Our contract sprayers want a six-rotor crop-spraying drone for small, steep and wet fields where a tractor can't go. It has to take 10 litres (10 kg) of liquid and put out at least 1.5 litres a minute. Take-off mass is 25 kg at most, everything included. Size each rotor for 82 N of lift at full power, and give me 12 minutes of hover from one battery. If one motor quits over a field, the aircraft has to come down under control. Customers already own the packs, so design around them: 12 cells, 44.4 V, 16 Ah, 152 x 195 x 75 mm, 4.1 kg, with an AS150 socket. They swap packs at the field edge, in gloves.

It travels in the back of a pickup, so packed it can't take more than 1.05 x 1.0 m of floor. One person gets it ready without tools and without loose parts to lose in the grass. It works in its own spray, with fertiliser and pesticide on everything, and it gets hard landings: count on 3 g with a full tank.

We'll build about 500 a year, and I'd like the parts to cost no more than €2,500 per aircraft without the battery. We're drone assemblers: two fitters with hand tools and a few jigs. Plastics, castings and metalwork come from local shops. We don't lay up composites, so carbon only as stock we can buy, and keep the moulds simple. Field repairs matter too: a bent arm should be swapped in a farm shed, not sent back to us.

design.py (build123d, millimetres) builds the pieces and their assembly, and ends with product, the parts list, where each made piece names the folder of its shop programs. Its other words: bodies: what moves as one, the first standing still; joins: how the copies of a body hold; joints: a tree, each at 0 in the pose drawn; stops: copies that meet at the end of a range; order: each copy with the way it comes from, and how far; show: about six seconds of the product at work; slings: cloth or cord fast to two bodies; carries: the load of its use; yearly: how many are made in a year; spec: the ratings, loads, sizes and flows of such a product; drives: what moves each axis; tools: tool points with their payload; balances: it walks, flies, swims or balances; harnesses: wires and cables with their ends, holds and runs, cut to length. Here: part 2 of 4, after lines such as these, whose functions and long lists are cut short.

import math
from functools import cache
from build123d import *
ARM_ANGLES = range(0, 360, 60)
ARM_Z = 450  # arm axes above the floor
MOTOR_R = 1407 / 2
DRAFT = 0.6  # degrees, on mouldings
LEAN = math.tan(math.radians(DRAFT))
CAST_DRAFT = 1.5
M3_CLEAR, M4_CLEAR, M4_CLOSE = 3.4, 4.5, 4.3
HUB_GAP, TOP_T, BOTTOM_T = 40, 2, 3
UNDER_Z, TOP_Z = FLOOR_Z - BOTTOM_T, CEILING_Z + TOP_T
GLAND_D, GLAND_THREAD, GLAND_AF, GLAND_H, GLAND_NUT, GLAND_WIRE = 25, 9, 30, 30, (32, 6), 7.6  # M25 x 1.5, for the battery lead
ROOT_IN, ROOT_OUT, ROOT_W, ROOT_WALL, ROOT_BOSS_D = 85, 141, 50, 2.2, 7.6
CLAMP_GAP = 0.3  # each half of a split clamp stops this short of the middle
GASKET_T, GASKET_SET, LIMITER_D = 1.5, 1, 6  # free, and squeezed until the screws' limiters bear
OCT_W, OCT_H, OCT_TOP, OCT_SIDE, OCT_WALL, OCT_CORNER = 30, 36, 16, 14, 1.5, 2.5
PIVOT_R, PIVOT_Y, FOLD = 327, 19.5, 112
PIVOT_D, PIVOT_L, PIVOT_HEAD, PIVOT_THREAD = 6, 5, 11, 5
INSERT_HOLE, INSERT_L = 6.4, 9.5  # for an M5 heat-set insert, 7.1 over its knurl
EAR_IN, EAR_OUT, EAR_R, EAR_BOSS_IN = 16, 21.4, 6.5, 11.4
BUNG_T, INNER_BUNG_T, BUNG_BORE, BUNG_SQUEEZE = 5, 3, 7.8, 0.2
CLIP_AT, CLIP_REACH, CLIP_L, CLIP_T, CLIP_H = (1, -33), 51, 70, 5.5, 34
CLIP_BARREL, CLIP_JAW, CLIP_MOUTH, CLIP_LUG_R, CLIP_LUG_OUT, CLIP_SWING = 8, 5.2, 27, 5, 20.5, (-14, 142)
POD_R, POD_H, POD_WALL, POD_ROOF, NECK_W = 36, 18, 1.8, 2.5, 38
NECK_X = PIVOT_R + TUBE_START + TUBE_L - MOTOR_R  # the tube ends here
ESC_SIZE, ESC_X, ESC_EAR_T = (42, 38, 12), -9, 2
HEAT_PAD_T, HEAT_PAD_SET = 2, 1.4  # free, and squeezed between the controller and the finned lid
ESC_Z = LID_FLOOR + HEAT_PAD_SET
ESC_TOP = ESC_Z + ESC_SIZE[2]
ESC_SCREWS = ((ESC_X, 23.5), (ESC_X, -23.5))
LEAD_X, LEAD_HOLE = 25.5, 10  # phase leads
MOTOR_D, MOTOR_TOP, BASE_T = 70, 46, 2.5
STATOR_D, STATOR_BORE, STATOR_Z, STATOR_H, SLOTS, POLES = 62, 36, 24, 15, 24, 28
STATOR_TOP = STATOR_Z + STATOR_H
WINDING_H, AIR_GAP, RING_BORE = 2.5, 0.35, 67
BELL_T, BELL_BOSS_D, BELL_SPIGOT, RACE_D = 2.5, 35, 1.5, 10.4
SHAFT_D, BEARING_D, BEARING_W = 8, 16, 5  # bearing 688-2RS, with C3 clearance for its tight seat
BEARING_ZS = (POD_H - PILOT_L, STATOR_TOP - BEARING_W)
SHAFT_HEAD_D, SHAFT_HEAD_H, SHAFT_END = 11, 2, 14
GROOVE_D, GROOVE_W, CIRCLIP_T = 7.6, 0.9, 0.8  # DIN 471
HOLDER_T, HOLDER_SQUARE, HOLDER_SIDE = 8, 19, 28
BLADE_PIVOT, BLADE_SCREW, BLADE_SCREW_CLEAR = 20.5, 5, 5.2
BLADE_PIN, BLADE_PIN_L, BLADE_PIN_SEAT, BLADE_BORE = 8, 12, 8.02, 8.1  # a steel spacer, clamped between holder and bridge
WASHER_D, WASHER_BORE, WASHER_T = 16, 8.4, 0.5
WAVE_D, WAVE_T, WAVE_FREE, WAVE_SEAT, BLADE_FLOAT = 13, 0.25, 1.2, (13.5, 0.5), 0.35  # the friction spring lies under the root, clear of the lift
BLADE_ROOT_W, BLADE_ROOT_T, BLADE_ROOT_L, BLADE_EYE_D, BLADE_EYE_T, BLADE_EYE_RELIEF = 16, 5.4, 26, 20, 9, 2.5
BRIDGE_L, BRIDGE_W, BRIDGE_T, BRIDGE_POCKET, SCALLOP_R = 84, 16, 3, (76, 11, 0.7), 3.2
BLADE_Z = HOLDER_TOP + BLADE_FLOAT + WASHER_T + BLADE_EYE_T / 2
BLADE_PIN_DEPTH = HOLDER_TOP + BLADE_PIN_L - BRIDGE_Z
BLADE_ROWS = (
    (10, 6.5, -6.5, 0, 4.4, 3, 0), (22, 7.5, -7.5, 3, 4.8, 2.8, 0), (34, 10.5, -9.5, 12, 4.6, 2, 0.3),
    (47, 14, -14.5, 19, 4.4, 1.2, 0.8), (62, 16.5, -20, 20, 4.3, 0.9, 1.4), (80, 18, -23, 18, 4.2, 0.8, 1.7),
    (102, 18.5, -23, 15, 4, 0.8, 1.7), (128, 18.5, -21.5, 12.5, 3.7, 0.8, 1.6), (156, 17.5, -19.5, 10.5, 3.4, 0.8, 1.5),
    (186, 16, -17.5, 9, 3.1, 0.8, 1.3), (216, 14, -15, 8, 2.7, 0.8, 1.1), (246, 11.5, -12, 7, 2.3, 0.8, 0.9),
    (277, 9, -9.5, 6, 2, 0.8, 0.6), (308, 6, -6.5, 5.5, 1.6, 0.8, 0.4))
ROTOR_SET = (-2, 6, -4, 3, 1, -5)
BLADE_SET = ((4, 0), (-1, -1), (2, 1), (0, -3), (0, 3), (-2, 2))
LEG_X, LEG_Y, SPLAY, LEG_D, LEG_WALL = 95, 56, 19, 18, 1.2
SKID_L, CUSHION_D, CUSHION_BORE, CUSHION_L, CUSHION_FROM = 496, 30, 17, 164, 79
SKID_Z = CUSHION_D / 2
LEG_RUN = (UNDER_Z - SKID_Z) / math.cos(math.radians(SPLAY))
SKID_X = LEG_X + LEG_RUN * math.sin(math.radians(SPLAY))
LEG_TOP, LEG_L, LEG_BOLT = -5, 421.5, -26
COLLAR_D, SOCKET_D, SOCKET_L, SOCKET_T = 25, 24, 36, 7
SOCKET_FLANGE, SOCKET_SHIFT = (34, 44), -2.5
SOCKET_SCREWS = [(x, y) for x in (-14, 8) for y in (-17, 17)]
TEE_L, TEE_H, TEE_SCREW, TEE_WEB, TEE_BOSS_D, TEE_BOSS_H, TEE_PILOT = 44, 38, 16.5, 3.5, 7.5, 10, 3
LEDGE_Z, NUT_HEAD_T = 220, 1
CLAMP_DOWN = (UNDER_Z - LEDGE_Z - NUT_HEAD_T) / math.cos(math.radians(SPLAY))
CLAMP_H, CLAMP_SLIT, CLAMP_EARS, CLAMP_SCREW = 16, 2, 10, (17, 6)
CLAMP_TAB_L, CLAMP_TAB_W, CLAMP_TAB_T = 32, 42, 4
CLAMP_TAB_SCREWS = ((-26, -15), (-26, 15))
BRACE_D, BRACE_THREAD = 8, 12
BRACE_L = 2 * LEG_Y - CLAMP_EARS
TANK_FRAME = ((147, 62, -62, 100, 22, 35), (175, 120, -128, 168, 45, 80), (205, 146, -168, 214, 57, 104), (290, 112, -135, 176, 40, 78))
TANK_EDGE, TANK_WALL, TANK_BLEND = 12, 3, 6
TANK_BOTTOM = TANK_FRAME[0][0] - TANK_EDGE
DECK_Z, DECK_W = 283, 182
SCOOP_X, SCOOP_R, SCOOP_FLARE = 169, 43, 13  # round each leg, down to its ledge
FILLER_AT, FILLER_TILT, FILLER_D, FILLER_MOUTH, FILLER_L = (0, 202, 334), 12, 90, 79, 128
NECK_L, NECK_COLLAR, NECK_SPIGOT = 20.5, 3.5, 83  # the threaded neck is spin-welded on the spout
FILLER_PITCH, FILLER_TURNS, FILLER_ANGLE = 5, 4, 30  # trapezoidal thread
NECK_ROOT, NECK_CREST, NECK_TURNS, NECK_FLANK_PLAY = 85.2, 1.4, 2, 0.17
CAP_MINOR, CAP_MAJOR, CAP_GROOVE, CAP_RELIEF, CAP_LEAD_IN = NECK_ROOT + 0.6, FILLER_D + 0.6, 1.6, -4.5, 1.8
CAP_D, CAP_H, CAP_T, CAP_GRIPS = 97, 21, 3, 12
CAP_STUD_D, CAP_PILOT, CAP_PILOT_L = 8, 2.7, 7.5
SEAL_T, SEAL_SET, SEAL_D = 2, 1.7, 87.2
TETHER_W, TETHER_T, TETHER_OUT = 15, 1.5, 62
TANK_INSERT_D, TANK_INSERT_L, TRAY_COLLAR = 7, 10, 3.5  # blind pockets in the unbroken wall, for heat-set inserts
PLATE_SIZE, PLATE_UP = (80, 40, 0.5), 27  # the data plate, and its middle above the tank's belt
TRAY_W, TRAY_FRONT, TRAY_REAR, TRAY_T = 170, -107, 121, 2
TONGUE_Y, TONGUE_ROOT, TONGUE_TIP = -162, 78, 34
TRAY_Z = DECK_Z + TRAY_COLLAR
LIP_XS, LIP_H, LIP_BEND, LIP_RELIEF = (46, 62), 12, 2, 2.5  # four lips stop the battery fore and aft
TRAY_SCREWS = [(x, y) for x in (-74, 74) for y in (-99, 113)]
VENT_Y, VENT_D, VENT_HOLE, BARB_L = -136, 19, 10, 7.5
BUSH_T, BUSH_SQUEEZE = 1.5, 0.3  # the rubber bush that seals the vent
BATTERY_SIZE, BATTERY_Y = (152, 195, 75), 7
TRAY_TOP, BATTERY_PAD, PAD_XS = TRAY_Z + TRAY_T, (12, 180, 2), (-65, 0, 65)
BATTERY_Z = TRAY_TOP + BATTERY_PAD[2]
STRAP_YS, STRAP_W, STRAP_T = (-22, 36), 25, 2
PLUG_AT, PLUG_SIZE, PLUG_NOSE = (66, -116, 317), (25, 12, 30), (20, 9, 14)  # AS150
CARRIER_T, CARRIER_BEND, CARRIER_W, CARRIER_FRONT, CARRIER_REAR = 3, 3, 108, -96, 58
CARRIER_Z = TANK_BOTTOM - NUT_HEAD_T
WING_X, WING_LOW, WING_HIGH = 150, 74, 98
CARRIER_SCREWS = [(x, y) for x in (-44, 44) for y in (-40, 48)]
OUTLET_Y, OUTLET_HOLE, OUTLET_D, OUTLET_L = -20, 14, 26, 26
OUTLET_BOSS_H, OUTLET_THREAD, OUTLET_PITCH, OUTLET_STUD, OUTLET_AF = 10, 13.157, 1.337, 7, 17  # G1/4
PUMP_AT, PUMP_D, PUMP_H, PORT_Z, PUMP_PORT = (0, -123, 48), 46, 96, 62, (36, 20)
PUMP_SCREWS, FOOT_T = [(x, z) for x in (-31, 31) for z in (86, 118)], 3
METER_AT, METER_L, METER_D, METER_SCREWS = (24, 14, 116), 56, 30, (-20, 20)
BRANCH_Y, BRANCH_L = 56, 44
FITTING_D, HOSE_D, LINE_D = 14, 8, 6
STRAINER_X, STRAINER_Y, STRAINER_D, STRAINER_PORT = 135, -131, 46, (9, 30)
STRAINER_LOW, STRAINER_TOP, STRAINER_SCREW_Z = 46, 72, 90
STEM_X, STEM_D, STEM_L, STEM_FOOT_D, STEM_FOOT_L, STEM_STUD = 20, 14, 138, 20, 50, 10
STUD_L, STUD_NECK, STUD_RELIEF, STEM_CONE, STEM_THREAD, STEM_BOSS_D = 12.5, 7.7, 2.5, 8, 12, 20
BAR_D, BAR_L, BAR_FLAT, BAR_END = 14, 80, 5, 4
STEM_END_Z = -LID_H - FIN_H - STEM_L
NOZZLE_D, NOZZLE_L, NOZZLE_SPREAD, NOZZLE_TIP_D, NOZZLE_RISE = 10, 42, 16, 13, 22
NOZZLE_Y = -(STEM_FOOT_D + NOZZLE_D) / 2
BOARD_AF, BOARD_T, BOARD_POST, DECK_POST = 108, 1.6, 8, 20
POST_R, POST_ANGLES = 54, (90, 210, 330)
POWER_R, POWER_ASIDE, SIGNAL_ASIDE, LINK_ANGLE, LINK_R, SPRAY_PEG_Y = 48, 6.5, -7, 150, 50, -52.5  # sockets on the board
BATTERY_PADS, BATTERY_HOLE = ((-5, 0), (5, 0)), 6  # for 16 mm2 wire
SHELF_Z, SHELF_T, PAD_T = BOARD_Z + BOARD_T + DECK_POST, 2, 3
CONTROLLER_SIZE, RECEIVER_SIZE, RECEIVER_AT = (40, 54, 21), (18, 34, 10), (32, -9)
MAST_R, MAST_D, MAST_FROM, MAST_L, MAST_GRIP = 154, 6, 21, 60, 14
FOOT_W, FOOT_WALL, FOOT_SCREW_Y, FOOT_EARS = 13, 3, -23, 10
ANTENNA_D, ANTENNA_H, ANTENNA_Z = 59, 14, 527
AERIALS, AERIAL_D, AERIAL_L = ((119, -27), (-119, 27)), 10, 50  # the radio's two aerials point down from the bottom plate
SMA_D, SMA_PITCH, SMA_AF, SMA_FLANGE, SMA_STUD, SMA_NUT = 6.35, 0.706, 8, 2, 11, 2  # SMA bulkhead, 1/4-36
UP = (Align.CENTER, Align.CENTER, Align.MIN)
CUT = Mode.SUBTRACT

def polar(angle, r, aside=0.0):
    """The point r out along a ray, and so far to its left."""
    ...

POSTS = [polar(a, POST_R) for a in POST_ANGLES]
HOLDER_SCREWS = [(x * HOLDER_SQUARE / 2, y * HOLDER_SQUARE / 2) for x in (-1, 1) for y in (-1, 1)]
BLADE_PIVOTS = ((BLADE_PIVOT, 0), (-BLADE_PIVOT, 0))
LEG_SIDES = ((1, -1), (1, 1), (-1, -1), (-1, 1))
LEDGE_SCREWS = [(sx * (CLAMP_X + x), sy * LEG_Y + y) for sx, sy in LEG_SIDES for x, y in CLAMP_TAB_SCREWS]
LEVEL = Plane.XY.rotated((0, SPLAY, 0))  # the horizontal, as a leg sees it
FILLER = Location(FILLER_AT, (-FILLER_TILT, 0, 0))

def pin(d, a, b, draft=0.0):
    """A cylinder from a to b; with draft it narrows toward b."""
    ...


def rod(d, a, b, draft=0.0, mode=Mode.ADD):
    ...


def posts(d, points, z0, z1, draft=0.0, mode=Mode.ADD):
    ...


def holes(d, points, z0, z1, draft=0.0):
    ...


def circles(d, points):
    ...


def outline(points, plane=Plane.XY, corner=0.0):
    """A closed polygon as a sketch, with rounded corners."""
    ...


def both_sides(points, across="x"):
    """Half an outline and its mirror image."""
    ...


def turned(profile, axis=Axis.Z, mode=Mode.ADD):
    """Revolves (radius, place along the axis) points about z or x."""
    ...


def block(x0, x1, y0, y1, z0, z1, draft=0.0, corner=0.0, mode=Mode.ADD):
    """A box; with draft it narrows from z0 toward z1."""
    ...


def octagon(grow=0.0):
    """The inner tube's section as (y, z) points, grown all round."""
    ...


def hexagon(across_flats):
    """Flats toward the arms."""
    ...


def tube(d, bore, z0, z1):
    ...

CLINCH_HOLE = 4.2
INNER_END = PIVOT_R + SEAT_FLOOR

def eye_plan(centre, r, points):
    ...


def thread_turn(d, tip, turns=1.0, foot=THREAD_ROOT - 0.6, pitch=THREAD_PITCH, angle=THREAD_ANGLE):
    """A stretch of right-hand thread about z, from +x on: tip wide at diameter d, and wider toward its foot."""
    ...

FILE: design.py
def make_bell_cap():
    r, top, under, spigot = MOTOR_D / 2, MOTOR_TOP, MOTOR_TOP - BELL_T, RING_BORE / 2 - 0.02
    web = under - BELL_SPIGOT
    with BuildPart() as cap:
        turned([(SHAFT_D / 2, STATOR_TOP), (RACE_D / 2, STATOR_TOP), (RACE_D / 2, STATOR_TOP + 1), (BELL_BOSS_D / 2, STATOR_TOP + 1), (BELL_BOSS_D / 2 + 2, web),
                (spigot - 0.3, web), (spigot, web + 0.3), (spigot, under), (r, under), (r, top - 1), (r - 1, top), (SHAFT_D / 2 + 0.4, top), (SHAFT_D / 2, top - 0.4)])
        holes(3, HOLDER_SCREWS, STATOR_TOP, top)
    return cap.part


SHAFT_PRESS = 0.03


def make_motor_shaft():
    r, tight, top, groove = SHAFT_D / 2, (SHAFT_D + SHAFT_PRESS) / 2, MOTOR_TOP + SHAFT_HEAD_H, BEARING_ZS[0]
    head = SHAFT_HEAD_D / 2 - 0.02
    with BuildPart() as shaft:
        turned([(0, SHAFT_END), (r - 0.5, SHAFT_END), (r, SHAFT_END + 0.5), (r, groove - GROOVE_W), (GROOVE_D / 2, groove - GROOVE_W), (GROOVE_D / 2, groove), (r, groove),
                (r, STATOR_TOP + 0.2), (tight, STATOR_TOP + 0.7), (tight, MOTOR_TOP), (head, MOTOR_TOP), (head, top), (0, top)])
    return shaft.part


def make_stator():
    r = STATOR_D / 2
    with BuildPart() as stator:
        with BuildSketch(Plane.XY.offset(STATOR_Z)):
            Circle(r)
            Circle(r - 1.2, mode=CUT)
            with PolarLocations(r, SLOTS, start_angle=180 / SLOTS):
                Rectangle(4, 1.6, mode=CUT)
            with PolarLocations(r - 6, SLOTS):
                Rectangle(11, 2.4)
            Circle(STATOR_BORE / 2 + 3)
            Circle(STATOR_BORE / 2, mode=CUT)
        extrude(amount=STATOR_H)
        with BuildSketch(Plane.XY.offset(STATOR_Z - WINDING_H)):
            with PolarLocations(LEAD_X, SLOTS):
                Rectangle(7, 5.2)
        extrude(amount=STATOR_H + 2 * WINDING_H)
    return stator.part


def make_magnet_ring():
    with BuildPart() as ring:
        add(tube(MOTOR_D, RING_BORE, POD_H + BASE_T + 0.8, MOTOR_TOP - BELL_T))
        with BuildSketch(Plane.XY.offset(STATOR_Z)):
            with PolarLocations(STATOR_D / 2 + AIR_GAP, POLES):
                Rectangle(2.4, 5.6, align=(Align.MIN, Align.CENTER))
        extrude(amount=STATOR_H)
    return ring.part


def make_bearing_inner():
    return tube(10.6, SHAFT_D, 0, BEARING_W)


def make_bearing_outer():
    r, w = BEARING_D / 2, BEARING_W
    with BuildPart() as ring:
        turned([(5.35, 0.3), (r - 0.9, 0.3), (r - 0.9, 0), (r, 0), (r, w), (r - 0.9, w), (r - 0.9, w - 0.3), (5.35, w - 0.3)])
    return ring.part


def make_circlip():
    r = GROOVE_D / 2
    with BuildPart() as ring:
        with BuildSketch():
            with Locations((0, 0.3)):
                Circle(r + 1.2)
            with Locations((0, -4.6)):
                Rectangle(6.6, 4.8)
            Circle(r + 3.2, mode=Mode.INTERSECT)
            Circle(r, mode=CUT)
            Rectangle(1.8, 10, align=(Align.CENTER, Align.MAX), mode=CUT)
            circles(1.2, [(-2.1, -5.4), (2.1, -5.4)])
        extrude(amount=CIRCLIP_T)
    return ring.part


def make_speed_controller():
    length, w, _ = ESC_SIZE
    with BuildPart() as esc:
        block(ESC_X - length / 2, ESC_X + length / 2, -w / 2, w / 2, ESC_Z, ESC_TOP, corner=3)
        with BuildSketch(Plane.XY.offset(ESC_TOP - ESC_EAR_T)):
            with Locations((ESC_X, 0)):
                SlotCenterToCenter(2 * ESC_SCREWS[0][1], 8, rotation=90)
            circles(M3_CLEAR, ESC_SCREWS)
        extrude(amount=ESC_EAR_T)
    return esc.part


def make_heat_pad():
    return case((ESC_SIZE[0] - 2, ESC_SIZE[1] - 2, HEAT_PAD_T), 2)


def make_blade_holder():
    with BuildPart() as holder:
        with BuildSketch():
            SlotCenterToCenter(2 * BLADE_PIVOT, BLADE_EYE_D)
            RectangleRounded(HOLDER_SIDE, HOLDER_SIDE, (HOLDER_SIDE - HOLDER_SQUARE) / 2)
            offset(amount=3.5)
            offset(amount=-3.5)  # rounds the inside corners for the cutter
            Circle(SHAFT_HEAD_D / 2, mode=CUT)
            circles(3.2, HOLDER_SCREWS)
            circles(BLADE_SCREW, BLADE_PIVOTS)
        extrude(amount=HOLDER_T)
        for d, depth in (WAVE_SEAT, (BLADE_PIN_SEAT, BLADE_PIN_DEPTH)):
            holes(d, BLADE_PIVOTS, HOLDER_T - depth, HOLDER_T)
    return holder.part


def make_blade_bridge():
    with BuildPart() as bridge:
        with BuildSketch():
            SlotOverall(BRIDGE_L, BRIDGE_W)
            circles(2 * SCALLOP_R, HOLDER_SCREWS)
            circles(BLADE_SCREW_CLEAR, BLADE_PIVOTS)
        extrude(amount=BRIDGE_T)
        with BuildSketch(Plane.XY.offset(BRIDGE_T)):
            SlotOverall(*BRIDGE_POCKET[:2])
        extrude(amount=-BRIDGE_POCKET[2], mode=CUT)
    return bridge.part


def blade_point(row, along, lift=0.0):
    """A point of a blade section: along is 0 at the leading and 1 at the trailing edge, lift is measured from the camber line."""
    x, lead, trail, pitch, _, _, camber = row
    y, up, a = lead + (trail - lead) * along, lift + 4 * camber * along * (1 - along), math.radians(pitch)
    return Vector(x, y - up * math.sin(a), y * math.tan(a) + up * math.cos(a))


def blade_section(row):
    thickness, land = row[4:6]

    def half(t):  # four-digit NACA thickness, opened to the land at the trailing edge
        return 5 * (thickness - 0.35 * land) * (0.2969 * math.sqrt(t) - 0.126 * t - 0.3516 * t**2 + 0.2843 * t**3 - 0.1036 * t**4) + land * t / 2

    stations = (1, 0.8, 0.6, 0.4, 0.22, 0.1, 0.025)
    points = [blade_point(row, t, half(t)) for t in stations] + [blade_point(row, 0)] + [blade_point(row, t, -half(t)) for t in reversed(stations)]
    return Face(Wire([Edge.make_spline(points, parameters=list(range(len(points)))), Edge.make_line(points[-1], points[0])]))


@cache
def make_blade_ccw(reamed=True):
    r = BLADE_ROOT_W / 2
    with BuildPart() as blade:
        loft([blade_section(row) for row in BLADE_ROWS])
        with BuildSketch():
            with Locations(((BLADE_ROOT_L - r) / 2, 0)):
                SlotOverall(BLADE_ROOT_L + r, BLADE_ROOT_W)
        extrude(amount=BLADE_ROOT_T / 2, both=True)
        for up in (1, -1):
            eye, inboard = (pin(BLADE_EYE_D, (x, 0, 0), (x, 0, up * BLADE_EYE_T / 2), 1) for x in (0, -BLADE_EYE_RELIEF))
            add(eye & inboard)  # full thickness where the spacer pulls on it
            holes(BLADE_BORE - 0.4, [(0, 0)], 0, up * BLADE_EYE_T / 2, -1)
        if reamed:
            holes(BLADE_BORE, [(0, 0)], -BLADE_EYE_T, BLADE_EYE_T)
    return blade.part


def make_blade_cw(reamed=True):
    other_hand = make_blade_ccw(reamed)
    with BuildPart() as blade:
        mirror(other_hand, about=Plane.XZ)
    return blade.part


# ---------------------------------------------------------------- landing gear
def level_pad(points, corner, thickness):
    """A horizontal pad on a leg fitting; its edges run along the leg, with draft."""
    near = outline(points, LEVEL, corner).face()
    far = Face(near.outer_wire().offset_2d(-abs(thickness) * math.tan(math.radians(CAST_DRAFT))))
    with BuildPart() as pad:
        loft([near, far.moved(Pos(0, 0, thickness / math.cos(math.radians(SPLAY))))], ruled=True)
    return pad.part


LEG_SEAT = LEG_D + 0.1


def make_leg_socket(machined=True):
    w, length = SOCKET_FLANGE
    with BuildPart() as socket:
        rod(SOCKET_D, (0, 0, -SOCKET_L), (0, 0, 6), -1)
        split(bisect_by=LEVEL, keep=Keep.BOTTOM)
        add(level_pad(both_sides([(SOCKET_SHIFT - w / 2, length / 2), (SOCKET_SHIFT + w / 2, length / 2)], "y"), 4, -SOCKET_T))
        holes(LEG_D - 0.6, [(0, 0)], -SOCKET_L, LEG_TOP, CAST_DRAFT)
        if machined:
            turned([(0, LEG_TOP), (LEG_SEAT / 2, LEG_TOP), (LEG_SEAT / 2, 0.5 - SOCKET_L), (LEG_SEAT / 2 + 0.5, -SOCKET_L), (0, -SOCKET_L)], mode=CUT)
            for x, y in SOCKET_SCREWS:
                rod(4, LEVEL.from_local_coords((x, y, 1)), LEVEL.from_local_coords((x, y, -SOCKET_T - 1)), mode=CUT)
            rod(M3_CLEAR, (-SOCKET_D, 0, LEG_BOLT), (SOCKET_D, 0, LEG_BOLT), mode=CUT)
    return socket.part


def make_leg():
    with BuildPart() as leg:
        add(tube(LEG_D, LEG_D - 2 * LEG_WALL, LEG_TOP - LEG_L, LEG_TOP))
        rod(M3_CLEAR, (-LEG_D, 0, LEG_BOLT), (LEG_D, 0, LEG_BOLT), mode=CUT)
    return leg.part


def make_skid():
    return tube(LEG_D, LEG_D - 2 * LEG_WALL, -SKID_L / 2, SKID_L / 2)


def make_cushion():
    return tube(CUSHION_D, CUSHION_BORE, -CUSHION_L / 2, CUSHION_L / 2)


def make_skid_plug():
    r = LEG_D / 2 - LEG_WALL
    ribs = [(r + out, z - down) for z in (-3, -6.5, -10) for out, down in ((-0.8, 0), (0.2, 0), (0.2, 0.5), (-0.8, 1))]
    with BuildPart() as plug:
        turned([(0, 4), (LEG_D / 2 - 2, 4), (LEG_D / 2, 2), (LEG_D / 2, 0), (r - 0.8, 0), *ribs, (r - 2, -11), (r - 2, 1), (0, 1)])
    return plug.part


def tee_seats(reach=TEE_H):
    with BuildPart() as seats:
        rod(LEG_D, (-reach, 0, 0), (reach, 0, 0))
        rod(LEG_D, (0, 0, 0), (0, reach, 0))
    return seats.part


def make_tee_half():
    """Two of these, face to face, clamp a leg (y) to a skid (x); each takes the other's screw."""
    edge = TEE_SCREW + 4.5
    with BuildPart() as tee:
        rod(COLLAR_D, (-TEE_L / 2, 0, 0), (TEE_L / 2, 0, 0))
        rod(COLLAR_D - 0.5, (0, 0, 0), (0, TEE_H, 0))
        block(-TEE_L / 2, TEE_L / 2, -COLLAR_D, TEE_H, CLAMP_GAP, COLLAR_D, 1, mode=Mode.INTERSECT)
        block(-edge, edge, 0, edge, CLAMP_GAP, TEE_WEB, 1, 4.5)
        posts(TEE_BOSS_D, [(-TEE_SCREW, TEE_SCREW)], CLAMP_GAP, TEE_BOSS_H, 1)
        add(tee_seats(), mode=CUT)
        holes(TEE_PILOT, [(-TEE_SCREW, TEE_SCREW)], 0, TEE_BOSS_H)
        holes(3.8, [(TEE_SCREW, TEE_SCREW)], 0, TEE_WEB)
    return tee.part


def make_tank_clamp(drilled=True):
    """A slit collar on the leg, with a tab that the tank hangs from."""
    x, z = CLAMP_SCREW
    with BuildPart() as clamp:
        rod(COLLAR_D + 0.6, (0, 0, -10), (0, 0, CLAMP_H), 1)
        grown = CLAMP_EARS / 2 + (z + 10) * LEAN
        block(0, x + 5.5, -grown, grown, -10, CLAMP_H, DRAFT)
        split(bisect_by=LEVEL, keep=Keep.TOP)
        add(level_pad(both_sides([(-CLAMP_TAB_L, CLAMP_TAB_W / 2), (14 - CLAMP_TAB_L, CLAMP_TAB_W / 2), (0, 10)], "y"), 4, CLAMP_TAB_T))
        holes(LEG_D - 0.2, [(0, 0)], CLAMP_H, -10, DRAFT)
        block(0, x + 10, -CLAMP_SLIT / 2, CLAMP_SLIT / 2, CLAMP_H, -10, DRAFT, mode=CUT)
        if drilled:
            holes(LEG_D, [(0, 0)], -10, CLAMP_H)
            rod(M4_CLEAR, (x, -CLAMP_EARS, z), (x, CLAMP_EARS, z), mode=CUT)
            for px, py in CLAMP_TAB_SCREWS:
                rod(M4_CLEAR, LEVEL.from_local_coords((px, py, -1)), LEVEL.from_local_coords((px, py, CLAMP_TAB_T + 1)), mode=CUT)
    return clamp.part


def make_brace():
    r, end = BRACE_D / 2, BRACE_L / 2
    with BuildPart() as brace:
        turned(both_sides([(0, end - BRACE_THREAD - 2), (1.65, end - BRACE_THREAD - 2), (1.65, end - BRACE_THREAD), (2, end - BRACE_THREAD), (2, end), (r, end)], "y"))
    return brace.part


# ---------------------------------------------------------------- tank
def creases(part):
    """The edges at which two faces meet at an angle."""
    normals = {}
    for face in part.faces():
        for edge in face.edges():
            normals.setdefault(edge, []).append(face.normal_at(edge @ 0.5))
    return [edge for edge, n in normals.items() if len(n) == 2 and n[0].dot(n[1]) < 0.995]


def rounded_hull(sections, radius):
    """A faceted body through flat outlines, grown by the radius that rounds its edges."""
    with BuildPart() as hull:
        loft([s.face() for s in sections], ruled=True)
        offset(amount=radius, kind=Kind.ARC)
    return hull.part


def leg_scoop(inset):
    flare = math.radians(SCOOP_FLARE)
    r = SCOOP_R + inset * (1 / math.cos(flare) - math.tan(flare))
    with BuildPart() as scoop:
        rod(2 * r, (0, 0, -inset), (0, 0, 100), -SCOOP_FLARE)
        fillet(scoop.edges().sort_by(Axis.Z)[0], TANK_BLEND + inset)
    return scoop.part


def insert_pocket(inset):
    """The pocket that a pin of the mould leaves for an insert, or with inset the boss that the wall forms over it."""
    with BuildPart() as pocket:
        rod(TANK_INSERT_D + 2 * inset, (0, 0, -TANK_INSERT_L - inset), (0, 0, 0))
        if inset:
            fillet(pocket.edges().sort_by(Axis.Z)[0], inset)
    return pocket.part


LEDGE_INSERTS = [Pos(x, y, LEDGE_Z) for x, y in LEDGE_SCREWS]
FLOOR_INSERTS = [Location((x, y, TANK_BOTTOM), (180, 0, 0)) for x, y in CARRIER_SCREWS]
TRAY_INSERTS = [Pos(x, y, DECK_Z) for x, y in TRAY_SCREWS]
INSERT_PLACES = LEDGE_INSERTS + FLOOR_INSERTS + TRAY_INSERTS


@cache
def tank_body(inset=0.0):
    """The tank's skin, or with inset the room inside it."""
    r = TANK_BLEND
    frame = [outline(both_sides([(w - a, y0), (w, y0 + a), (w, y1 - b), (w - b, y1)]), Plane.XY.offset(z)) for z, w, y0, y1, a, b in TANK_FRAME]
    trough = [outline(both_sides([(w, -300), (w, 300)]), Plane.XY.offset(z)) for z, w in ((DECK_Z + r, DECK_W / 2 - r), (DECK_Z + 50, DECK_W / 2 + 12))]
    with BuildPart() as body:
        add(rounded_hull(frame, TANK_EDGE - inset))
        add(rounded_hull(trough, r + inset), mode=CUT)
        fillet(creases(body.part), r - inset)
        scoop = leg_scoop(inset)
        with Locations(*[Location((sx * SCOOP_X, sy * LEG_Y, LEDGE_Z), (0, 0, 90 - 90 * sx)) for sx, sy in LEG_SIDES]):
            add(scoop, mode=CUT)
        fillet(creases(body.part), r - inset)
        rod(FILLER_D - 2 * inset, (FILLER * Pos(0, 0, -FILLER_L)).position, (FILLER * Pos(0, 0, -NECK_L - inset)).position)
        pocket = insert_pocket(inset)
        with Locations(*INSERT_PLACES):
            add(pocket, mode=CUT)
    return body.part


def make_tank():
    with BuildPart() as tank:
        add(tank_body())
        add(tank_body(TANK_WALL), mode=CUT)
        rod(NECK_SPIGOT, (FILLER * Pos(0, 0, -NECK_L - 5)).position, FILLER.position, mode=CUT)
        add([pin(d, (x, y, z - 4), (x, y, z + 4)) for d, points, z in TANK_HOLES for x, y in points], mode=CUT)
    return tank.part


def neck_core():
    return pin(FILLER_MOUTH, (0, 0, 0), (0, 0, -NECK_L - TANK_WALL), DRAFT)


def make_filler_neck():
    """A spigot for the spout, a collar that is welded on it, and the moulded thread."""
    root, collar, spigot = NECK_ROOT / 2, FILLER_D / 2, NECK_SPIGOT / 2 - 0.1
    with BuildPart() as neck:
        turned([(0, 0), (root, 0), (root, NECK_COLLAR - NECK_L), (collar, NECK_COLLAR - NECK_L - 0.2), (collar, -NECK_L), (spigot, -NECK_L),
                (spigot - 0.5, -NECK_L - TANK_WALL), (0, -NECK_L - TANK_WALL)])
        add(neck_core(), mode=CUT)
        ridge = thread_turn(FILLER_D, NECK_CREST, 1, NECK_ROOT - 0.6, FILLER_PITCH, FILLER_ANGLE)
        for k in range(NECK_TURNS):
            add(Location((0, 0, -(k + 1.8) * FILLER_PITCH - NECK_FLANK_PLAY), (0, 0, 252)) * ridge)
    return neck.part


def make_data_plate():
    return case(PLATE_SIZE, 2)


TANK_HOLES = ((VENT_HOLE, [(0, VENT_Y)], DECK_Z), (OUTLET_HOLE, [(0, OUTLET_Y)], TANK_BOTTOM))
CAP_TOP = SEAL_SET + CAP_T
CAP_RIM = CAP_TOP - CAP_H
KNOB_Z, KNOB_D, KNOB_H, KNOB_GRIP, KNOB_HOLE, KNOB_SEAT = CAP_TOP + 2, 28, 6.5, 4, 3.8, CAP_STUD_D + 0.5
CAP_ROOM = [(CAP_MINOR / 2 + 0.13, CAP_RIM), (CAP_MINOR / 2 - 0.07, SEAL_SET), (0, SEAL_SET)]


def make_filler_cap(threaded=True):  # its thread is cut after moulding
    r, stud, top = FILLER_D / 2, CAP_STUD_D / 2, KNOB_Z + KNOB_GRIP
    with BuildPart() as grip:
        block(r + 1, CAP_D / 2 + 1, -6, 6, CAP_RIM, CAP_TOP - 3, 1.5, 1.2)
    with BuildPart() as cap:
        turned([(0, top), (stud - 0.1, top), (stud, CAP_TOP), (CAP_D / 2 - 2, CAP_TOP), (CAP_D / 2 - 0.5, CAP_TOP - 1.5), (CAP_D / 2, CAP_RIM), *CAP_ROOM])
        holes(CAP_PILOT, [(0, 0)], top, top - CAP_PILOT_L, DRAFT)
        with PolarLocations(0, CAP_GRIPS):
            add(grip.part)
        with BuildSketch(Plane.XY.offset(CAP_TOP)):  # three sunk panels
            Circle(r - 6)
            Circle(KNOB_D / 2 + 4, mode=CUT)
            with PolarLocations(r / 2, 3, start_angle=90):
                Rectangle(r, 10, mode=CUT)
        extrude(amount=-0.6, mode=CUT)
        if threaded:
            relief, run_out = CAP_MAJOR / 2 + 0.1, CAP_RELIEF - CAP_LEAD_IN  # the thread ends on a chamfer, as it begins
            turned([(0, run_out), (NECK_ROOT / 2, run_out), (relief, CAP_RELIEF), (relief, SEAL_SET - SEAL_T), (0, SEAL_SET - SEAL_T)], mode=CUT)
            holes(SEAL_D + 0.2, [(0, 0)], CAP_RELIEF, SEAL_SET)  # keeps the seal
            turned([(0, CAP_RIM), (CAP_MAJOR / 2 + 0.3, CAP_RIM), (NECK_ROOT / 2, CAP_RIM + CAP_LEAD_IN), (0, CAP_RIM + CAP_LEAD_IN)], mode=CUT)
            groove = thread_turn(CAP_MAJOR, CAP_GROOVE, 1, NECK_ROOT, FILLER_PITCH, FILLER_ANGLE)
            for k in range(FILLER_TURNS):
                add(Location((0, 0, -(k + 1.3) * FILLER_PITCH), (0, 0, 72)) * groove, mode=CUT)
    return cap.part


def make_cap_knob():
    """Keeps the strap's eye on the cap, which turns in it."""
    with BuildPart() as knob:
        add(tube(KNOB_D, KNOB_HOLE, 0, KNOB_H))
        holes(KNOB_SEAT, [(0, 0)], 0, KNOB_GRIP)
    return knob.part


def make_cap_seal():
    return tube(SEAL_D, FILLER_MOUTH - 2, 0, SEAL_T)


TETHER_LOW, TETHER_HIGH = CAP_RIM - 2 - TETHER_T, CAP_TOP + 0.2
TETHER_BEND = (TETHER_HIGH - TETHER_LOW - TETHER_T) / 2
TETHER_EYES = ((FILLER_D + 11, FILLER_D - 0.5), (KNOB_D - 2, CAP_STUD_D + 0.6))


def tether_end(outside, bore):
    with BuildSketch() as end:
        Circle(outside / 2)
        Rectangle(TETHER_W, TETHER_OUT, align=(Align.CENTER, Align.MIN))
        Circle(bore / 2, mode=CUT)
    return end.sketch


def make_cap_strap():
    with BuildPart() as strap:
        for z, eye in zip((TETHER_LOW, TETHER_HIGH), TETHER_EYES):
            with BuildSketch(Plane.XY.offset(z)):
                add(tether_end(*eye))
            extrude(amount=TETHER_T)
        section = outline(both_sides([(TETHER_W / 2, TETHER_LOW), (TETHER_W / 2, TETHER_LOW + TETHER_T)]), Plane.XZ.offset(-TETHER_OUT))
        revolve(section.faces(), Axis((0, TETHER_OUT, TETHER_HIGH - TETHER_BEND), (1, 0, 0)), 180)
    return strap.part


LIP_ROOTS = [(side, BATTERY_Y + side * (BATTERY_SIZE[1] / 2 + 0.5 - LIP_BEND)) for side in (1, -1)]


def tray_outline():
    w = TRAY_W / 2
    return outline(both_sides([(TONGUE_TIP / 2, TONGUE_Y), (TONGUE_ROOT / 2, TRAY_FRONT), (w, TRAY_FRONT), (w, TRAY_REAR)]), corner=7)


def tray_plan():
    """The flat of the tray, less its lips."""
    with BuildSketch() as plan:
        add(tray_outline())
        circles(M4_CLEAR, TRAY_SCREWS)
        circles(VENT_D + 2, [(0, VENT_Y)])
        for side in (1, -1):
            with Locations(*[(side * (BATTERY_SIZE[0] / 2 + 1.5), y) for y in STRAP_YS]):
                SlotOverall(STRAP_W + 6, 4, rotation=90, mode=CUT)
            with Locations(*[(side * 36, BATTERY_Y + 17 * k) for k in range(-4, 5)]):
                SlotOverall(52, 5, rotation=side * 35, mode=CUT)
            for out, y in LIP_ROOTS:
                with Locations((side * sum(LIP_XS) / 2, y + out * LIP_H)):
                    Rectangle(LIP_XS[1] - LIP_XS[0] + 2 * LIP_RELIEF, 2 * LIP_H, mode=CUT)
    return plan.sketch


def make_battery_tray():
    outer = LIP_BEND + TRAY_T
    with BuildPart() as lip:
        with BuildSketch(Plane.YZ):
            with Locations((0, outer)):
                Circle(outer)
                Circle(LIP_BEND, mode=CUT)
                Rectangle(outer, outer, align=(Align.MIN, Align.MAX), mode=Mode.INTERSECT)
            with Locations((LIP_BEND, outer)):
                Rectangle(TRAY_T, LIP_H - LIP_BEND, align=Align.MIN)
        extrude(amount=(LIP_XS[1] - LIP_XS[0]) / 2, both=True)
    with BuildPart() as tray:
        extrude(tray_plan(), TRAY_T)
        with Locations(*[Location((side * sum(LIP_XS) / 2, y, 0), (0, 0, 90 - 90 * out)) for side in (1, -1) for out, y in LIP_ROOTS]):
            add(lip.part)
    return tray.part


def make_tank_bush(hole):
    r, inside = hole / 2, -TANK_WALL - BUSH_T
    with BuildPart() as bush:
        turned([(r - BUSH_T, inside), (r - 0.3, inside), (r + 0.6, -TANK_WALL - 0.3), (r, -TANK_WALL - 0.3), (r, 0), (r + 3, 0), (r + 3, BUSH_T), (r - BUSH_T, BUSH_T)])
    return bush.part

def barb(hole):
    """The shank of a fitting that spreads its bush in the tank's wall, from its tip to its shoulder."""
    r, catch = hole / 2 - BUSH_T + BUSH_SQUEEZE, -TANK_WALL - BUSH_T
    return [(r - 0.6, -BARB_L), (r + 0.5, catch), (r, catch), (r, BUSH_T)]


def make_tank_vent():
    r = VENT_D / 2
    with BuildPart() as vent:
        turned([(2, -BARB_L), *barb(VENT_HOLE), (r, BUSH_T), (r, 6), (r - 1, 7), (6, 7), (6, 6), (5, 6), (5, 10), (4, 11), (0, 11), (0, 5), (2, 5)])
        rod(2, (0, 0, 4), (0, -VENT_D, 4), mode=CUT)
    return vent.part


def make_tank_insert(collar):
    r, floor = TANK_INSERT_D / 2, 1 - TANK_INSERT_L
    with BuildPart() as insert:
        turned([(0, -TANK_INSERT_L), (r, -TANK_INSERT_L), (r, 0), (r + 1, 0), (r + 1, collar), (2, collar), (2, floor), (0, floor)])
    return insert.part


def make_battery_pad():
    return case(BATTERY_PAD, 3)


def make_battery():
    (w, length, h), (x, y, z) = BATTERY_SIZE, PLUG_AT
    y, z = y - BATTERY_Y, z - BATTERY_Z
    with BuildPart() as pack:
        Box(w, length, h, align=UP)
        fillet(pack.edges(), 5)
        nose_w, nose_h, nose_l = PLUG_NOSE
        block(x, x + nose_l + 2, y - PLUG_SIZE[0] / 2 - 1, 8 - length / 2, z - 8, z + 8, corner=3)  # its socket
        block(x, x + nose_l, y - nose_w / 2, y + nose_w / 2, z - nose_h / 2, z + nose_h / 2, mode=CUT)
    return pack.part


def make_battery_plug():
    w, h, length = PLUG_SIZE
    with BuildPart() as plug:
        block(-length, 0, -w / 2, w / 2, -h / 2, h / 2)
        chamfer(plug.edges().filter_by(Axis.X).group_by(Axis.Y)[0], 2.5)  # keyed side
        y, z = PLUG_NOSE[0] / 2 + 0.02, PLUG_NOSE[1] / 2 + 0.02
        block(0, PLUG_NOSE[2], -y, y, -z, z)  # its sprung contacts
    return plug.part


def make_battery_strap():
    w, _, h = BATTERY_SIZE
    with BuildPart() as strap:
        with BuildSketch(Plane.XZ) as loop:
            for grow, mode in ((STRAP_T, Mode.ADD), (0, CUT)):
                with BuildSketch(mode=mode) as edge:
                    add(outline(both_sides([(w / 2 + grow, TRAY_Z - BATTERY_Z - grow), (w / 2 + grow, h + grow)])))
                    fillet(edge.vertices().group_by(Axis.Y)[-1], 5 + grow)
        extrude(amount=STRAP_W / 2, both=True)
    return strap.part


# ---------------------------------------------------------------- spray circuit
METER_HOLES = [(METER_AT[0] + x, METER_AT[1]) for x in METER_SCREWS]
STRAINER_SCREWS = [(x, STRAINER_SCREW_Z) for x in (STRAINER_X, -STRAINER_X)]
BEND_OUT = CARRIER_BEND + CARRIER_T


def carrier_top():
    """The flange under the tank, as (x, y)."""
    with BuildSketch() as top:
        add(outline(both_sides([(CARRIER_W / 2, CARRIER_FRONT + BEND_OUT), (CARRIER_W / 2, CARRIER_REAR)])))
        fillet(top.vertices().group_by(Axis.Y)[-1], 6)
        circles(M4_CLEAR, CARRIER_SCREWS)
        circles(OUTLET_D + 4, [(0, OUTLET_Y)])
    return top.sketch


def carrier_front():
    """The upright with its two wings, as (x, z)."""
    with BuildSketch() as front:
        add(outline(both_sides([(WING_X, WING_LOW), (WING_X, WING_HIGH), (CARRIER_W / 2, WING_HIGH + 6), (CARRIER_W / 2, CARRIER_Z - BEND_OUT)])))
        fillet(front.vertices().filter_by_position(Axis.Y, WING_LOW, WING_HIGH + 7), 5)
        circles(M4_CLEAR, PUMP_SCREWS + STRAINER_SCREWS)
    return front.sketch


def make_pump_carrier():
    with BuildPart() as carrier:
        with BuildSketch(Plane.XY.offset(CARRIER_Z)):
            add(carrier_top())
            circles(3, METER_HOLES)
        extrude(amount=-CARRIER_T)
        with BuildSketch(Plane.XZ.offset(-CARRIER_FRONT)):
            add(carrier_front())
        extrude(amount=-CARRIER_T)
        section = outline(both_sides([(CARRIER_W / 2, CARRIER_Z - CARRIER_T), (CARRIER_W / 2, CARRIER_Z)]), Plane.XZ.offset(-CARRIER_FRONT - BEND_OUT))
        revolve(section.faces(), Axis((0, CARRIER_FRONT + BEND_OUT, CARRIER_Z - BEND_OUT), (1, 0, 0)), 90)
    return carrier.part


def hose_port(a, b, d=HOSE_D):
    """A push-in port from a to its mouth at b."""
    way = (Vector(b) - Vector(a)).normalized()
    rod(FITTING_D, a, Vector(b) - way * 3)
    rod(FITTING_D - 3, a, b)
    rod(FITTING_D, Vector(b) - way * 1.5, b)
    rod(d - 2, Vector(b) - way * 10, b, mode=CUT)


PUMP_ROTOR = [(0, 30), (7, 30), (7, 38), (2.5, 38), (2.5, 48), (17, 48), (17, 76), (2.5, 76), (2.5, 84), (0, 84)]
PUMP_ROOM = [(0, 29.9), (8, 29.9), (8, 38.1), (2.55, 38.1), (2.55, 47), (17.5, 47), (17.5, 77), (2.55, 77), (2.55, 85), (0, 85)]


def make_pump():
    r, (px, py), z, back = PUMP_D / 2, PUMP_PORT, PORT_Z - PUMP_AT[2], CARRIER_FRONT - PUMP_AT[1]
    with BuildPart() as pump:
        Cylinder(r - 0.5, PUMP_H, align=UP)
        fillet(pump.edges().group_by(Axis.Z)[-1], 4)
        block(-r, r, -r, r, 0, 30, corner=7)
        with BuildSketch(Plane.XZ.offset(-back)):
            with Locations(*[(0, h - PUMP_AT[2]) for x, h in PUMP_SCREWS if x > 0]):
                SlotCenterToCenter(2 * PUMP_SCREWS[-1][0], 13)
            circles(M4_CLEAR, [(x, h - PUMP_AT[2]) for x, h in PUMP_SCREWS])
        extrude(amount=FOOT_T)
        block(-12, 12, 0, back, 31, 77)
        for side in (1, -1):
            rod(FITTING_D - 1, (0, 0, z), (side * px, 0, z))
            hose_port((side * px, -8, z), (side * px, py, z))
        rod(FITTING_D + 2, (0, 0, z), (0, -r - 6, z))  # the cap of its bypass valve
        turned(PUMP_ROOM, mode=CUT)
        rod(3, (0, 0, 34), (0, -PUMP_D, 34), mode=CUT)  # the crankcase breathes here
    return pump.part


def make_pump_rotor():
    with BuildPart() as rotor:
        turned(PUMP_ROTOR)
    return rotor.part


METER_FLANGE = 3.5


def make_flow_meter():
    top = CARRIER_Z - CARRIER_T - METER_AT[2]
    with BuildPart() as meter:
        posts(METER_D, [(0, 0)], -12, top)
        with BuildSketch(Plane.XY.offset(top)):
            SlotCenterToCenter(2 * METER_SCREWS[1], 9)
            circles(M3_CLEAR, [(x, 0) for x in METER_SCREWS])
        extrude(amount=-METER_FLANGE)
        for side in (1, -1):
            hose_port((0, 0, 0), (0, side * METER_L / 2, 0))
        rod(HOSE_D, (0, METER_L / 2 - 10, 0), (0, METER_L / 2, 0), mode=CUT)
        rod(5, (0, -METER_L, 0), (0, METER_L, 0), mode=CUT)
    return meter.part


def make_branch_tee():
    stem = METER_AT[1] + METER_L / 2 - 10 - BRANCH_Y
    with BuildPart() as tee:
        for side in (1, -1):
            hose_port((0, 0, 0), (side * BRANCH_L / 2, 0, 0), LINE_D)
        rod(HOSE_D, (0, 0, 0), (0, stem, 0))
        rod(LINE_D - 2.2, (-BRANCH_L, 0, 0), (BRANCH_L, 0, 0), mode=CUT)
        rod(5, (0, 0, 0), (0, stem, 0), mode=CUT)
    return tee.part


def make_outlet_boss():
    r, pilot = OUTLET_D / 2, OUTLET_HOLE / 2 - 0.1
    with BuildPart() as boss:
        turned([(4, TANK_WALL), (pilot - 0.5, TANK_WALL), (pilot, 0), (r, 0), (r, -3), (r - 2.5, -3), (r - 2.5, -OUTLET_BOSS_H), (4, -OUTLET_BOSS_H)])
        holes(OUTLET_THREAD, [(0, 0)], -OUTLET_BOSS_H, -1)
    return boss.part


def make_tank_outlet():
    with BuildPart() as outlet:
        posts(OUTLET_THREAD, [(0, 0)], -OUTLET_BOSS_H, OUTLET_STUD - OUTLET_BOSS_H)
        extrude(outline(hexagon(OUTLET_AF), Plane.XY.offset(-OUTLET_BOSS_H)), -6)
        hose_port((0, 0, -OUTLET_BOSS_H), (0, 0, -OUTLET_L))
        holes(5, [(0, 0)], -OUTLET_L, OUTLET_L)
    return outlet.part


def make_strainer_bowl():
    with BuildPart() as bowl:
        posts(STRAINER_D, [(0, 0)], STRAINER_LOW, STRAINER_TOP)
        fillet(bowl.edges().filter_by(GeomType.CIRCLE), 2.5)
        for side in (1, -1):
            mouth = (side * STRAINER_PORT[0], STRAINER_PORT[1], PORT_Z)
            hose_port((mouth[0], 0, PORT_Z), mouth, LINE_D)
            rod(LINE_D - 2, (mouth[0], 0, PORT_Z), mouth, mode=CUT)
        holes(STRAINER_D - 6, [(0, 0)], STRAINER_LOW + 3, STRAINER_TOP - 3)
    return bowl.part


STRAINER_HEAD_TOP = STRAINER_TOP + 10


def make_strainer_head():
    back = CARRIER_FRONT - STRAINER_Y
    with BuildPart() as head:
        posts(25, [(0, 0)], STRAINER_TOP, STRAINER_HEAD_TOP)
        block(-6, 6, 0, back, STRAINER_TOP + 4, STRAINER_TOP + 8)
        block(-6, 6, back - FOOT_T, back, STRAINER_TOP + 4, STRAINER_SCREW_Z + 6)
        rod(M4_CLEAR, (0, 20, STRAINER_SCREW_Z), (0, back, STRAINER_SCREW_Z), mode=CUT)
    return head.part


def make_strainer_plug():
    with BuildPart() as plug:
        extrude(outline(hexagon(15), Plane.XY.offset(STRAINER_HEAD_TOP), 2), 3)
    return plug.part


def make_nozzle_stem():
    r, stud, foot = STEM_D / 2, STEM_STUD / 2, STEM_FOOT_D / 2
    with BuildPart() as stem:
        turned([(0, 0), (foot, 0), (foot, STEM_FOOT_L), (r, STEM_FOOT_L + STEM_CONE), (r, STEM_L), (STUD_NECK / 2, STEM_L), (STUD_NECK / 2, STEM_L + STUD_RELIEF),
                (stud, STEM_L + STUD_RELIEF), (stud, STEM_L + STUD_L - 0.8), (stud - 0.8, STEM_L + STUD_L), (0, STEM_L + STUD_L)])
        holes(4, [(0, 0)], 0, STEM_THREAD)
        holes(3.3, [(0, 0)], 0, STEM_THREAD + 2)
    return stem.part


def make_nozzle_bar():
    with BuildPart() as bar:
        rod(BAR_D, (-BAR_L / 2, 0, 0), (BAR_L / 2, 0, 0))
        fillet(bar.edges().filter_by(GeomType.CIRCLE), BAR_END)
        block(-STEM_FOOT_D / 2 - 0.5, STEM_FOOT_D / 2 + 0.5, -BAR_D, BAR_D, BAR_FLAT, BAR_D, mode=CUT)
        holes(M4_CLEAR, [(0, 0)], -BAR_D, BAR_D)
    return bar.part


def make_nozzle():
    tip = NOZZLE_TIP_D / 2
    with BuildPart() as head:
        turned([(0, 3.5), (3, 3.5), (3, NOZZLE_SPREAD - 4), (tip - 1, NOZZLE_SPREAD - 4), (tip, NOZZLE_SPREAD - 3), (tip, NOZZLE_SPREAD + 3),
                (tip - 3, NOZZLE_SPREAD + 6), (0.4, NOZZLE_SPREAD + 6), (0.4, NOZZLE_SPREAD), (0, NOZZLE_SPREAD)])
    with BuildPart() as nozzle:
        posts(NOZZLE_D, [(0, 0)], -NOZZLE_L - 6, 0)
        extrude(outline(hexagon(13), Plane.XY.offset(4 - NOZZLE_L)), 4)
        with Locations((0, 0, -NOZZLE_L)), PolarLocations(0, 4, start_angle=10):
            add(head.part, rotation=(0, 115, 0))
        holes(LINE_D - 2, [(0, 0)], 6 - NOZZLE_L, 0)
    return nozzle.part


def make_nozzle_tie():
    lean = math.degrees(math.asin((STEM_FOOT_D - NOZZLE_D) / 2 / NOZZLE_Y))
    with BuildPart() as tie:
        with BuildSketch():
            for grow, mode in ((1, Mode.ADD), (0, CUT)):
                big, small = STEM_FOOT_D / 2 + grow, NOZZLE_D / 2 + grow
                with BuildSketch(mode=mode):
                    Circle(big)
                    add(eye_plan((0, NOZZLE_Y), small, both_sides([polar(lean, big), (polar(lean, small)[0], polar(lean, small)[1] + NOZZLE_Y)])))
            with Locations((0, STEM_FOOT_D / 2 + 2.5)):
                Rectangle(5, 4)
        extrude(amount=3.6)
    return tie.part


# ---------------------------------------------------------------- electronics
BOARD_CORNER = 6


def make_power_board():
    with BuildPart() as board:
        with BuildSketch():
            add(outline(hexagon(BOARD_AF), corner=BOARD_CORNER))
            circles(3.2, POSTS)
            circles(BATTERY_HOLE, BATTERY_PADS)
            circles(3, [(0, SPRAY_PEG_Y)])
        extrude(amount=BOARD_T)
    return board.part


def make_controller_deck():
    x, y = POSTS[-1]
    with BuildPart() as deck:
        with BuildSketch():
            add(outline(both_sides([(7, POST_R + 6), (CONTROLLER_SIZE[0] / 2 + 3, 29), (x - 4, 10), (x + 7, y - 6)]), corner=5))
            circles(M3_CLEAR, POSTS)
        extrude(amount=SHELF_T)
    return deck.part


def case(size, corner):
    with BuildPart() as unit:
        with BuildSketch():
            RectangleRounded(*size[:2], corner)
        extrude(amount=size[2])
    return unit.part


def make_damping_pad():
    return case((*CONTROLLER_SIZE[:2], PAD_T), 4)


def make_flight_controller():
    with BuildPart() as unit:
        add(case(CONTROLLER_SIZE, 2))
        chamfer(unit.edges().group_by(Axis.Z)[-1], 1)
    return unit.part


def make_receiver():
    return case(RECEIVER_SIZE, 1.5)


def make_mast_foot():
    """A slit collar on the root of arm 1."""
    with BuildPart() as foot:
        with BuildSketch(Plane.YZ):
            add(outline(octagon(FOOT_WALL), corner=OCT_CORNER + FOOT_WALL))
            with Locations((FOOT_SCREW_Y + 1.5, 0)):
                RectangleRounded(13, FOOT_EARS, 1)
            add(outline(octagon(), corner=OCT_CORNER - 0.5), mode=CUT)
            with Locations((FOOT_SCREW_Y, 0)):
                Rectangle(20, 1.5, mode=CUT)
        extrude(amount=FOOT_W / 2, both=True)
        posts(FOOT_W - 1, [(0, 0)], MAST_FROM - 1, MAST_FROM + MAST_GRIP)
        holes(MAST_D + 0.1, [(0, 0)], MAST_FROM, MAST_FROM + MAST_GRIP)
        holes(M4_CLEAR, [(0, FOOT_SCREW_Y)], -FOOT_EARS, FOOT_EARS)
    return foot.part


def make_mast():
    return tube(MAST_D, 0, 0, MAST_L)


def make_antenna():
    with BuildPart() as puck:
        Cylinder(ANTENNA_D / 2, ANTENNA_H, align=UP)
        fillet(puck.edges().filter_by(GeomType.CIRCLE), 4)
        add(tube(40, 38.5, ANTENNA_H - 0.6, ANTENNA_H), mode=CUT)
        posts(11, [(0, 0)], -7, 0)
        holes(MAST_D + 0.1, [(0, 0)], -7, ARM_Z + MAST_FROM + MAST_L - ANTENNA_Z)
    return puck.part


SMA_TOP = SMA_FLANGE + 7


def make_aerial_socket():
    """z = 0 lies on the plate, inside the hub."""
    with BuildPart() as jack:
        extrude(outline(hexagon(SMA_AF)), SMA_FLANGE)
        posts(SMA_D, [(0, 0)], -SMA_STUD, 0)
        posts(4, [(0, 0)], SMA_FLANGE, SMA_TOP)
    return jack.part


def make_aerial_nut():
    with BuildPart() as nut:
        extrude(outline(hexagon(SMA_AF)), SMA_NUT)
        holes(SMA_D, [(0, 0)], 0, SMA_NUT)
    return nut.part


AERIAL_THREAD = SMA_STUD - BOTTOM_T - SMA_NUT


def make_aerial():
    with BuildPart() as aerial:
        rod(AERIAL_D, (0, 0, 0), (0, 0, AERIAL_L), 1)
        fillet(aerial.edges().sort_by(Axis.Z)[-1], 3)
        holes(SMA_D, [(0, 0)], 0, AERIAL_THREAD + 1)
    return aerial.part


def make_grommet(hole, bore, flange):
    r, out = hole / 2, flange / 2
    with BuildPart() as grommet:
        turned([(bore / 2, -2), (out, -2), (out, 0), (r, 0), (r, BOTTOM_T), (out, BOTTOM_T), (out, BOTTOM_T + 2), (bore / 2, BOTTOM_T + 2)])
    return grommet.part


def make_gland():
    """Body, dome nut and an insert that grips each battery wire; z = 0 lies on the plate."""
    r = GLAND_AF / 2
    with BuildPart() as gland:
        turned([(0, -GLAND_THREAD), (GLAND_D / 2, -GLAND_THREAD), (GLAND_D / 2, 0), (r - 0.5, 0), (r - 0.5, 1.5), (r - 2, 1.5), (r - 2, 10), (r - 0.6, 10),
                (r - 0.6, GLAND_H), (0, GLAND_H)])
        fillet(gland.edges().sort_by(Axis.Z)[-1], 5)
        for z, h in ((1, 6.2), (8.2, 11)):
            extrude(outline(hexagon(GLAND_AF), Plane.XY.offset(z)), h)
        holes(GLAND_D - 7, [(0, 0)], -GLAND_THREAD, 7)
        holes(GLAND_D - 7, [(0, 0)], GLAND_H - 2, GLAND_H)
        holes(GLAND_WIRE, BATTERY_PADS, 0, GLAND_H)
    return gland.part


def make_gland_nut():
    with BuildPart() as nut:
        extrude(outline(hexagon(GLAND_NUT[0])), GLAND_NUT[1])
        holes(GLAND_D, [(0, 0)], 0, GLAND_NUT[1])
    return nut.part


# ---------------------------------------------------------------- fasteners
def screw(head, d, length, key, point=0.12):
    """head: its profile from the shank outward and up. The shank points to -z."""
    top = head[-1][1]
    with BuildPart() as body:
        turned([(0, -length), (d * max(0.5 - point, 0.1), -length), (d / 2, point * d - length), *head, (0, top)])
        extrude(outline(hexagon(key), Plane.XY.offset(top)), -0.55 * key, mode=CUT)
    return body.part


@cache
def make_screw(name):
    kind, size = name.split()
    d, length = map(float, size.lstrip("M").split("x"))
    if kind == "ISO4762":
        r = {3: 2.75, 4: 3.5}[d]
        return screw([(d / 2, 0), (r, 0), (r, 0.9 * d), (0.9 * r, d)], d, length, d / 2 + 1)
    if kind == "ISO7380":
        return screw([(d / 2, 0), (0.95 * d, 0), (0.95 * d, 0.08 * d), (0.86 * d, 0.22 * d), (0.66 * d, 0.41 * d), (0.42 * d, 0.55 * d)], d, length, d / 2 + 0.5)
    if kind == "ISO4026":
        return screw([(d / 2, 0)], d, length, d / 2, point=0.06)
    if kind == "ISO10642":
        return screw([(d / 2, -0.62 * d), (1.12 * d, 0)], d, length, d / 2 + 0.5)
    return screw([(d / 2, 0), (0.95 * d, 0), (0.95 * d, 0.48 * d), (0.62 * d, 0.83 * d)], d, length, 0.7 * d, point=0.8)


def make_lock_nut(d):
    flats, h = {3: 5.5, 4: 7}[d], d + 1
    with BuildPart() as nut:
        extrude(outline(hexagon(flats)), 0.8 * d)
        posts(0.94 * flats, [(0, 0)], 0.8 * d, h, 14)
        holes(d, [(0, 0)], 0, h)
    return nut.part


def make_shoulder_screw(d, length, head_d, thread):
    """Low head; the thread is a millimetre under the shoulder, which ends at z = 0."""
    r, head = d / 2 - 0.02, head_d / 2
    return screw([((d - 1) / 2, 0), (r, 0), (r, length), (head, length), (head, length + 1.7), (head - 0.8, length + 2.5)], d - 1, thread, 3)


def make_standoff(length, stud=0):
    with BuildPart() as standoff:
        extrude(outline(hexagon(5.5)), length)
        holes(3, [(0, 0)], length - 8, length)
        posts(3, [(0, 0)], 0, -stud or 8, mode=Mode.ADD if stud else CUT)
    return standoff.part


def make_clinch_nut():
    with BuildPart() as nut:
        turned([(1.5, -0.9), (CLINCH_HOLE / 2, -0.9), (CLINCH_HOLE / 2, 0), (3.15, 0), (3.15, 1.5), (1.5, 1.5)])
    return nut.part


def make_pivot_insert():
    return tube(INSERT_HOLE, PIVOT_THREAD, -INSERT_L, 0)


def make_dowel(d, length):
    with BuildPart() as dowel:
        Cylinder(d / 2, length, align=UP)
        chamfer(dowel.edges().filter_by(GeomType.CIRCLE), d / 10)
    return dowel.part


def make_blade_spacer():
    return tube(BLADE_PIN, BLADE_SCREW_CLEAR, -BLADE_PIN_L, 0)


def make_blade_washer():
    return tube(WASHER_D, WASHER_BORE, 0, WASHER_T)


def make_wave_washer():
    """As it sits: the blade's lower washer has pressed it from its free height down into the holder's recess."""
    r, fitted = WAVE_D / 2 + 0.02, WAVE_SEAT[1] + BLADE_FLOAT
    with BuildPart() as washer:
        with BuildSketch(Plane.XZ):
            with BuildLine():
                low = ThreePointArc((-r, 0), (0, fitted - WAVE_T), (r, 0))
                high = ThreePointArc((-r, WAVE_T), (0, fitted), (r, WAVE_T))
                Line(low @ 0, high @ 0)
                Line(low @ 1, high @ 1)
            make_face()
        extrude(amount=r + 1, both=True)
        add(tube(WAVE_D, WASHER_BORE, -1, WAVE_FREE), mode=Mode.INTERSECT)
    return washer.part


def make_lid_ring():
    return tube(LIMITER_D, 3.2, 0, GASKET_SET)


def make_meter_stud():
    return tube(3, 0, 0, 12)


# ---------------------------------------------------------------- where the copies stand
OVER, OUTWARD, FORWARD, REARWARD = Rot(180, 0, 0), Rot(0, 90, 0), Rot(90, 0, 0), Rot(-90, 0, 0)
ARMS = [Pos(0, 0, ARM_Z) * Rot(0, 0, a) for a in ARM_ANGLES]
HINGES = [arm * Pos(PIVOT_R, 0, 0) for arm in ARMS]
PODS = [arm * Pos(MOTOR_R, 0, 0) for arm in ARMS]
ROTORS = [pod * Rot(0, 0, a - 90) for pod, a in zip(PODS, ROTOR_SET)]
BLADES = [[rotor * Rot(0, 0, 180 * n) * Pos(BLADE_PIVOT, 0, BLADE_Z) * Rot(0, 0, a) for n, a in enumerate(pair)] for rotor, pair in zip(ROTORS, BLADE_SET)]
LEGS = [Pos(sx * LEG_X, sy * LEG_Y, UNDER_Z) * Rot(0, 0, 90 - 90 * sx) * Rot(0, -SPLAY, 0) for sx, sy in LEG_SIDES]
TANK_CLAMPS = [leg * Pos(0, 0, -CLAMP_DOWN) for leg in LEGS]
TEES = [leg * Pos(0, 0, -LEG_RUN) * Rot(0, 0, a) * FORWARD for leg in LEGS for a in (90, -90)]
SKIDS = [Pos(x, 0, SKID_Z) * FORWARD for x in (SKID_X, -SKID_X)]
BRACE_X, _, BRACE_Z = (TANK_CLAMPS[0] * Pos(CLAMP_SCREW[0], 0, CLAMP_SCREW[1])).position
SPRAY_ARMS, DRY_ARMS = (1, 4), (2, 3, 5, 6)
STEMS = [Pos(side * (MOTOR_R + STEM_X), 0, ARM_Z + STEM_END_Z) for side in (1, -1)]
STRAINERS = [Pos(x, STRAINER_Y, 0) for x, z in STRAINER_SCREWS]
MAST_FOOT = ARMS[0] * Pos(MAST_R, 0, 0)
EAR_FACE, CLIP_FACE = EAR_OUT - PIVOT_Y * LEAN, CLIP_LUG_OUT + CLIP_AT[1] * LEAN
COVER_Z = TOP_Z + GASKET_SET
BUNG_XS = (ROOT_IN - 0.2, INNER_END - BUNG_T - 1)
OUTER_BUNG_X = NECK_X - BUNG_T - 12
(BELT_Z, _, BELT_Y, *_), (BROW_Z, _, BROW_Y, *_) = TANK_FRAME[2:]
TANK_FRONT = Pos(0, BELT_Y, BELT_Z) * Rot(math.degrees(math.atan2(BROW_Z - BELT_Z, BROW_Y - BELT_Y)), 0, 0) * Pos(0, 0, TANK_EDGE)


def at(points, z, turn=Location()):
    return [Pos(x, y, z) * turn for x, y in points]


def on(frames, places):
    return [frame * place for frame in frames for place in places]


def above_and_below(x, y, z):
    return [Pos(x, y, z), Pos(x, y, -z) * OVER]


def copies(piece, places):
    return [place * piece for place in places]
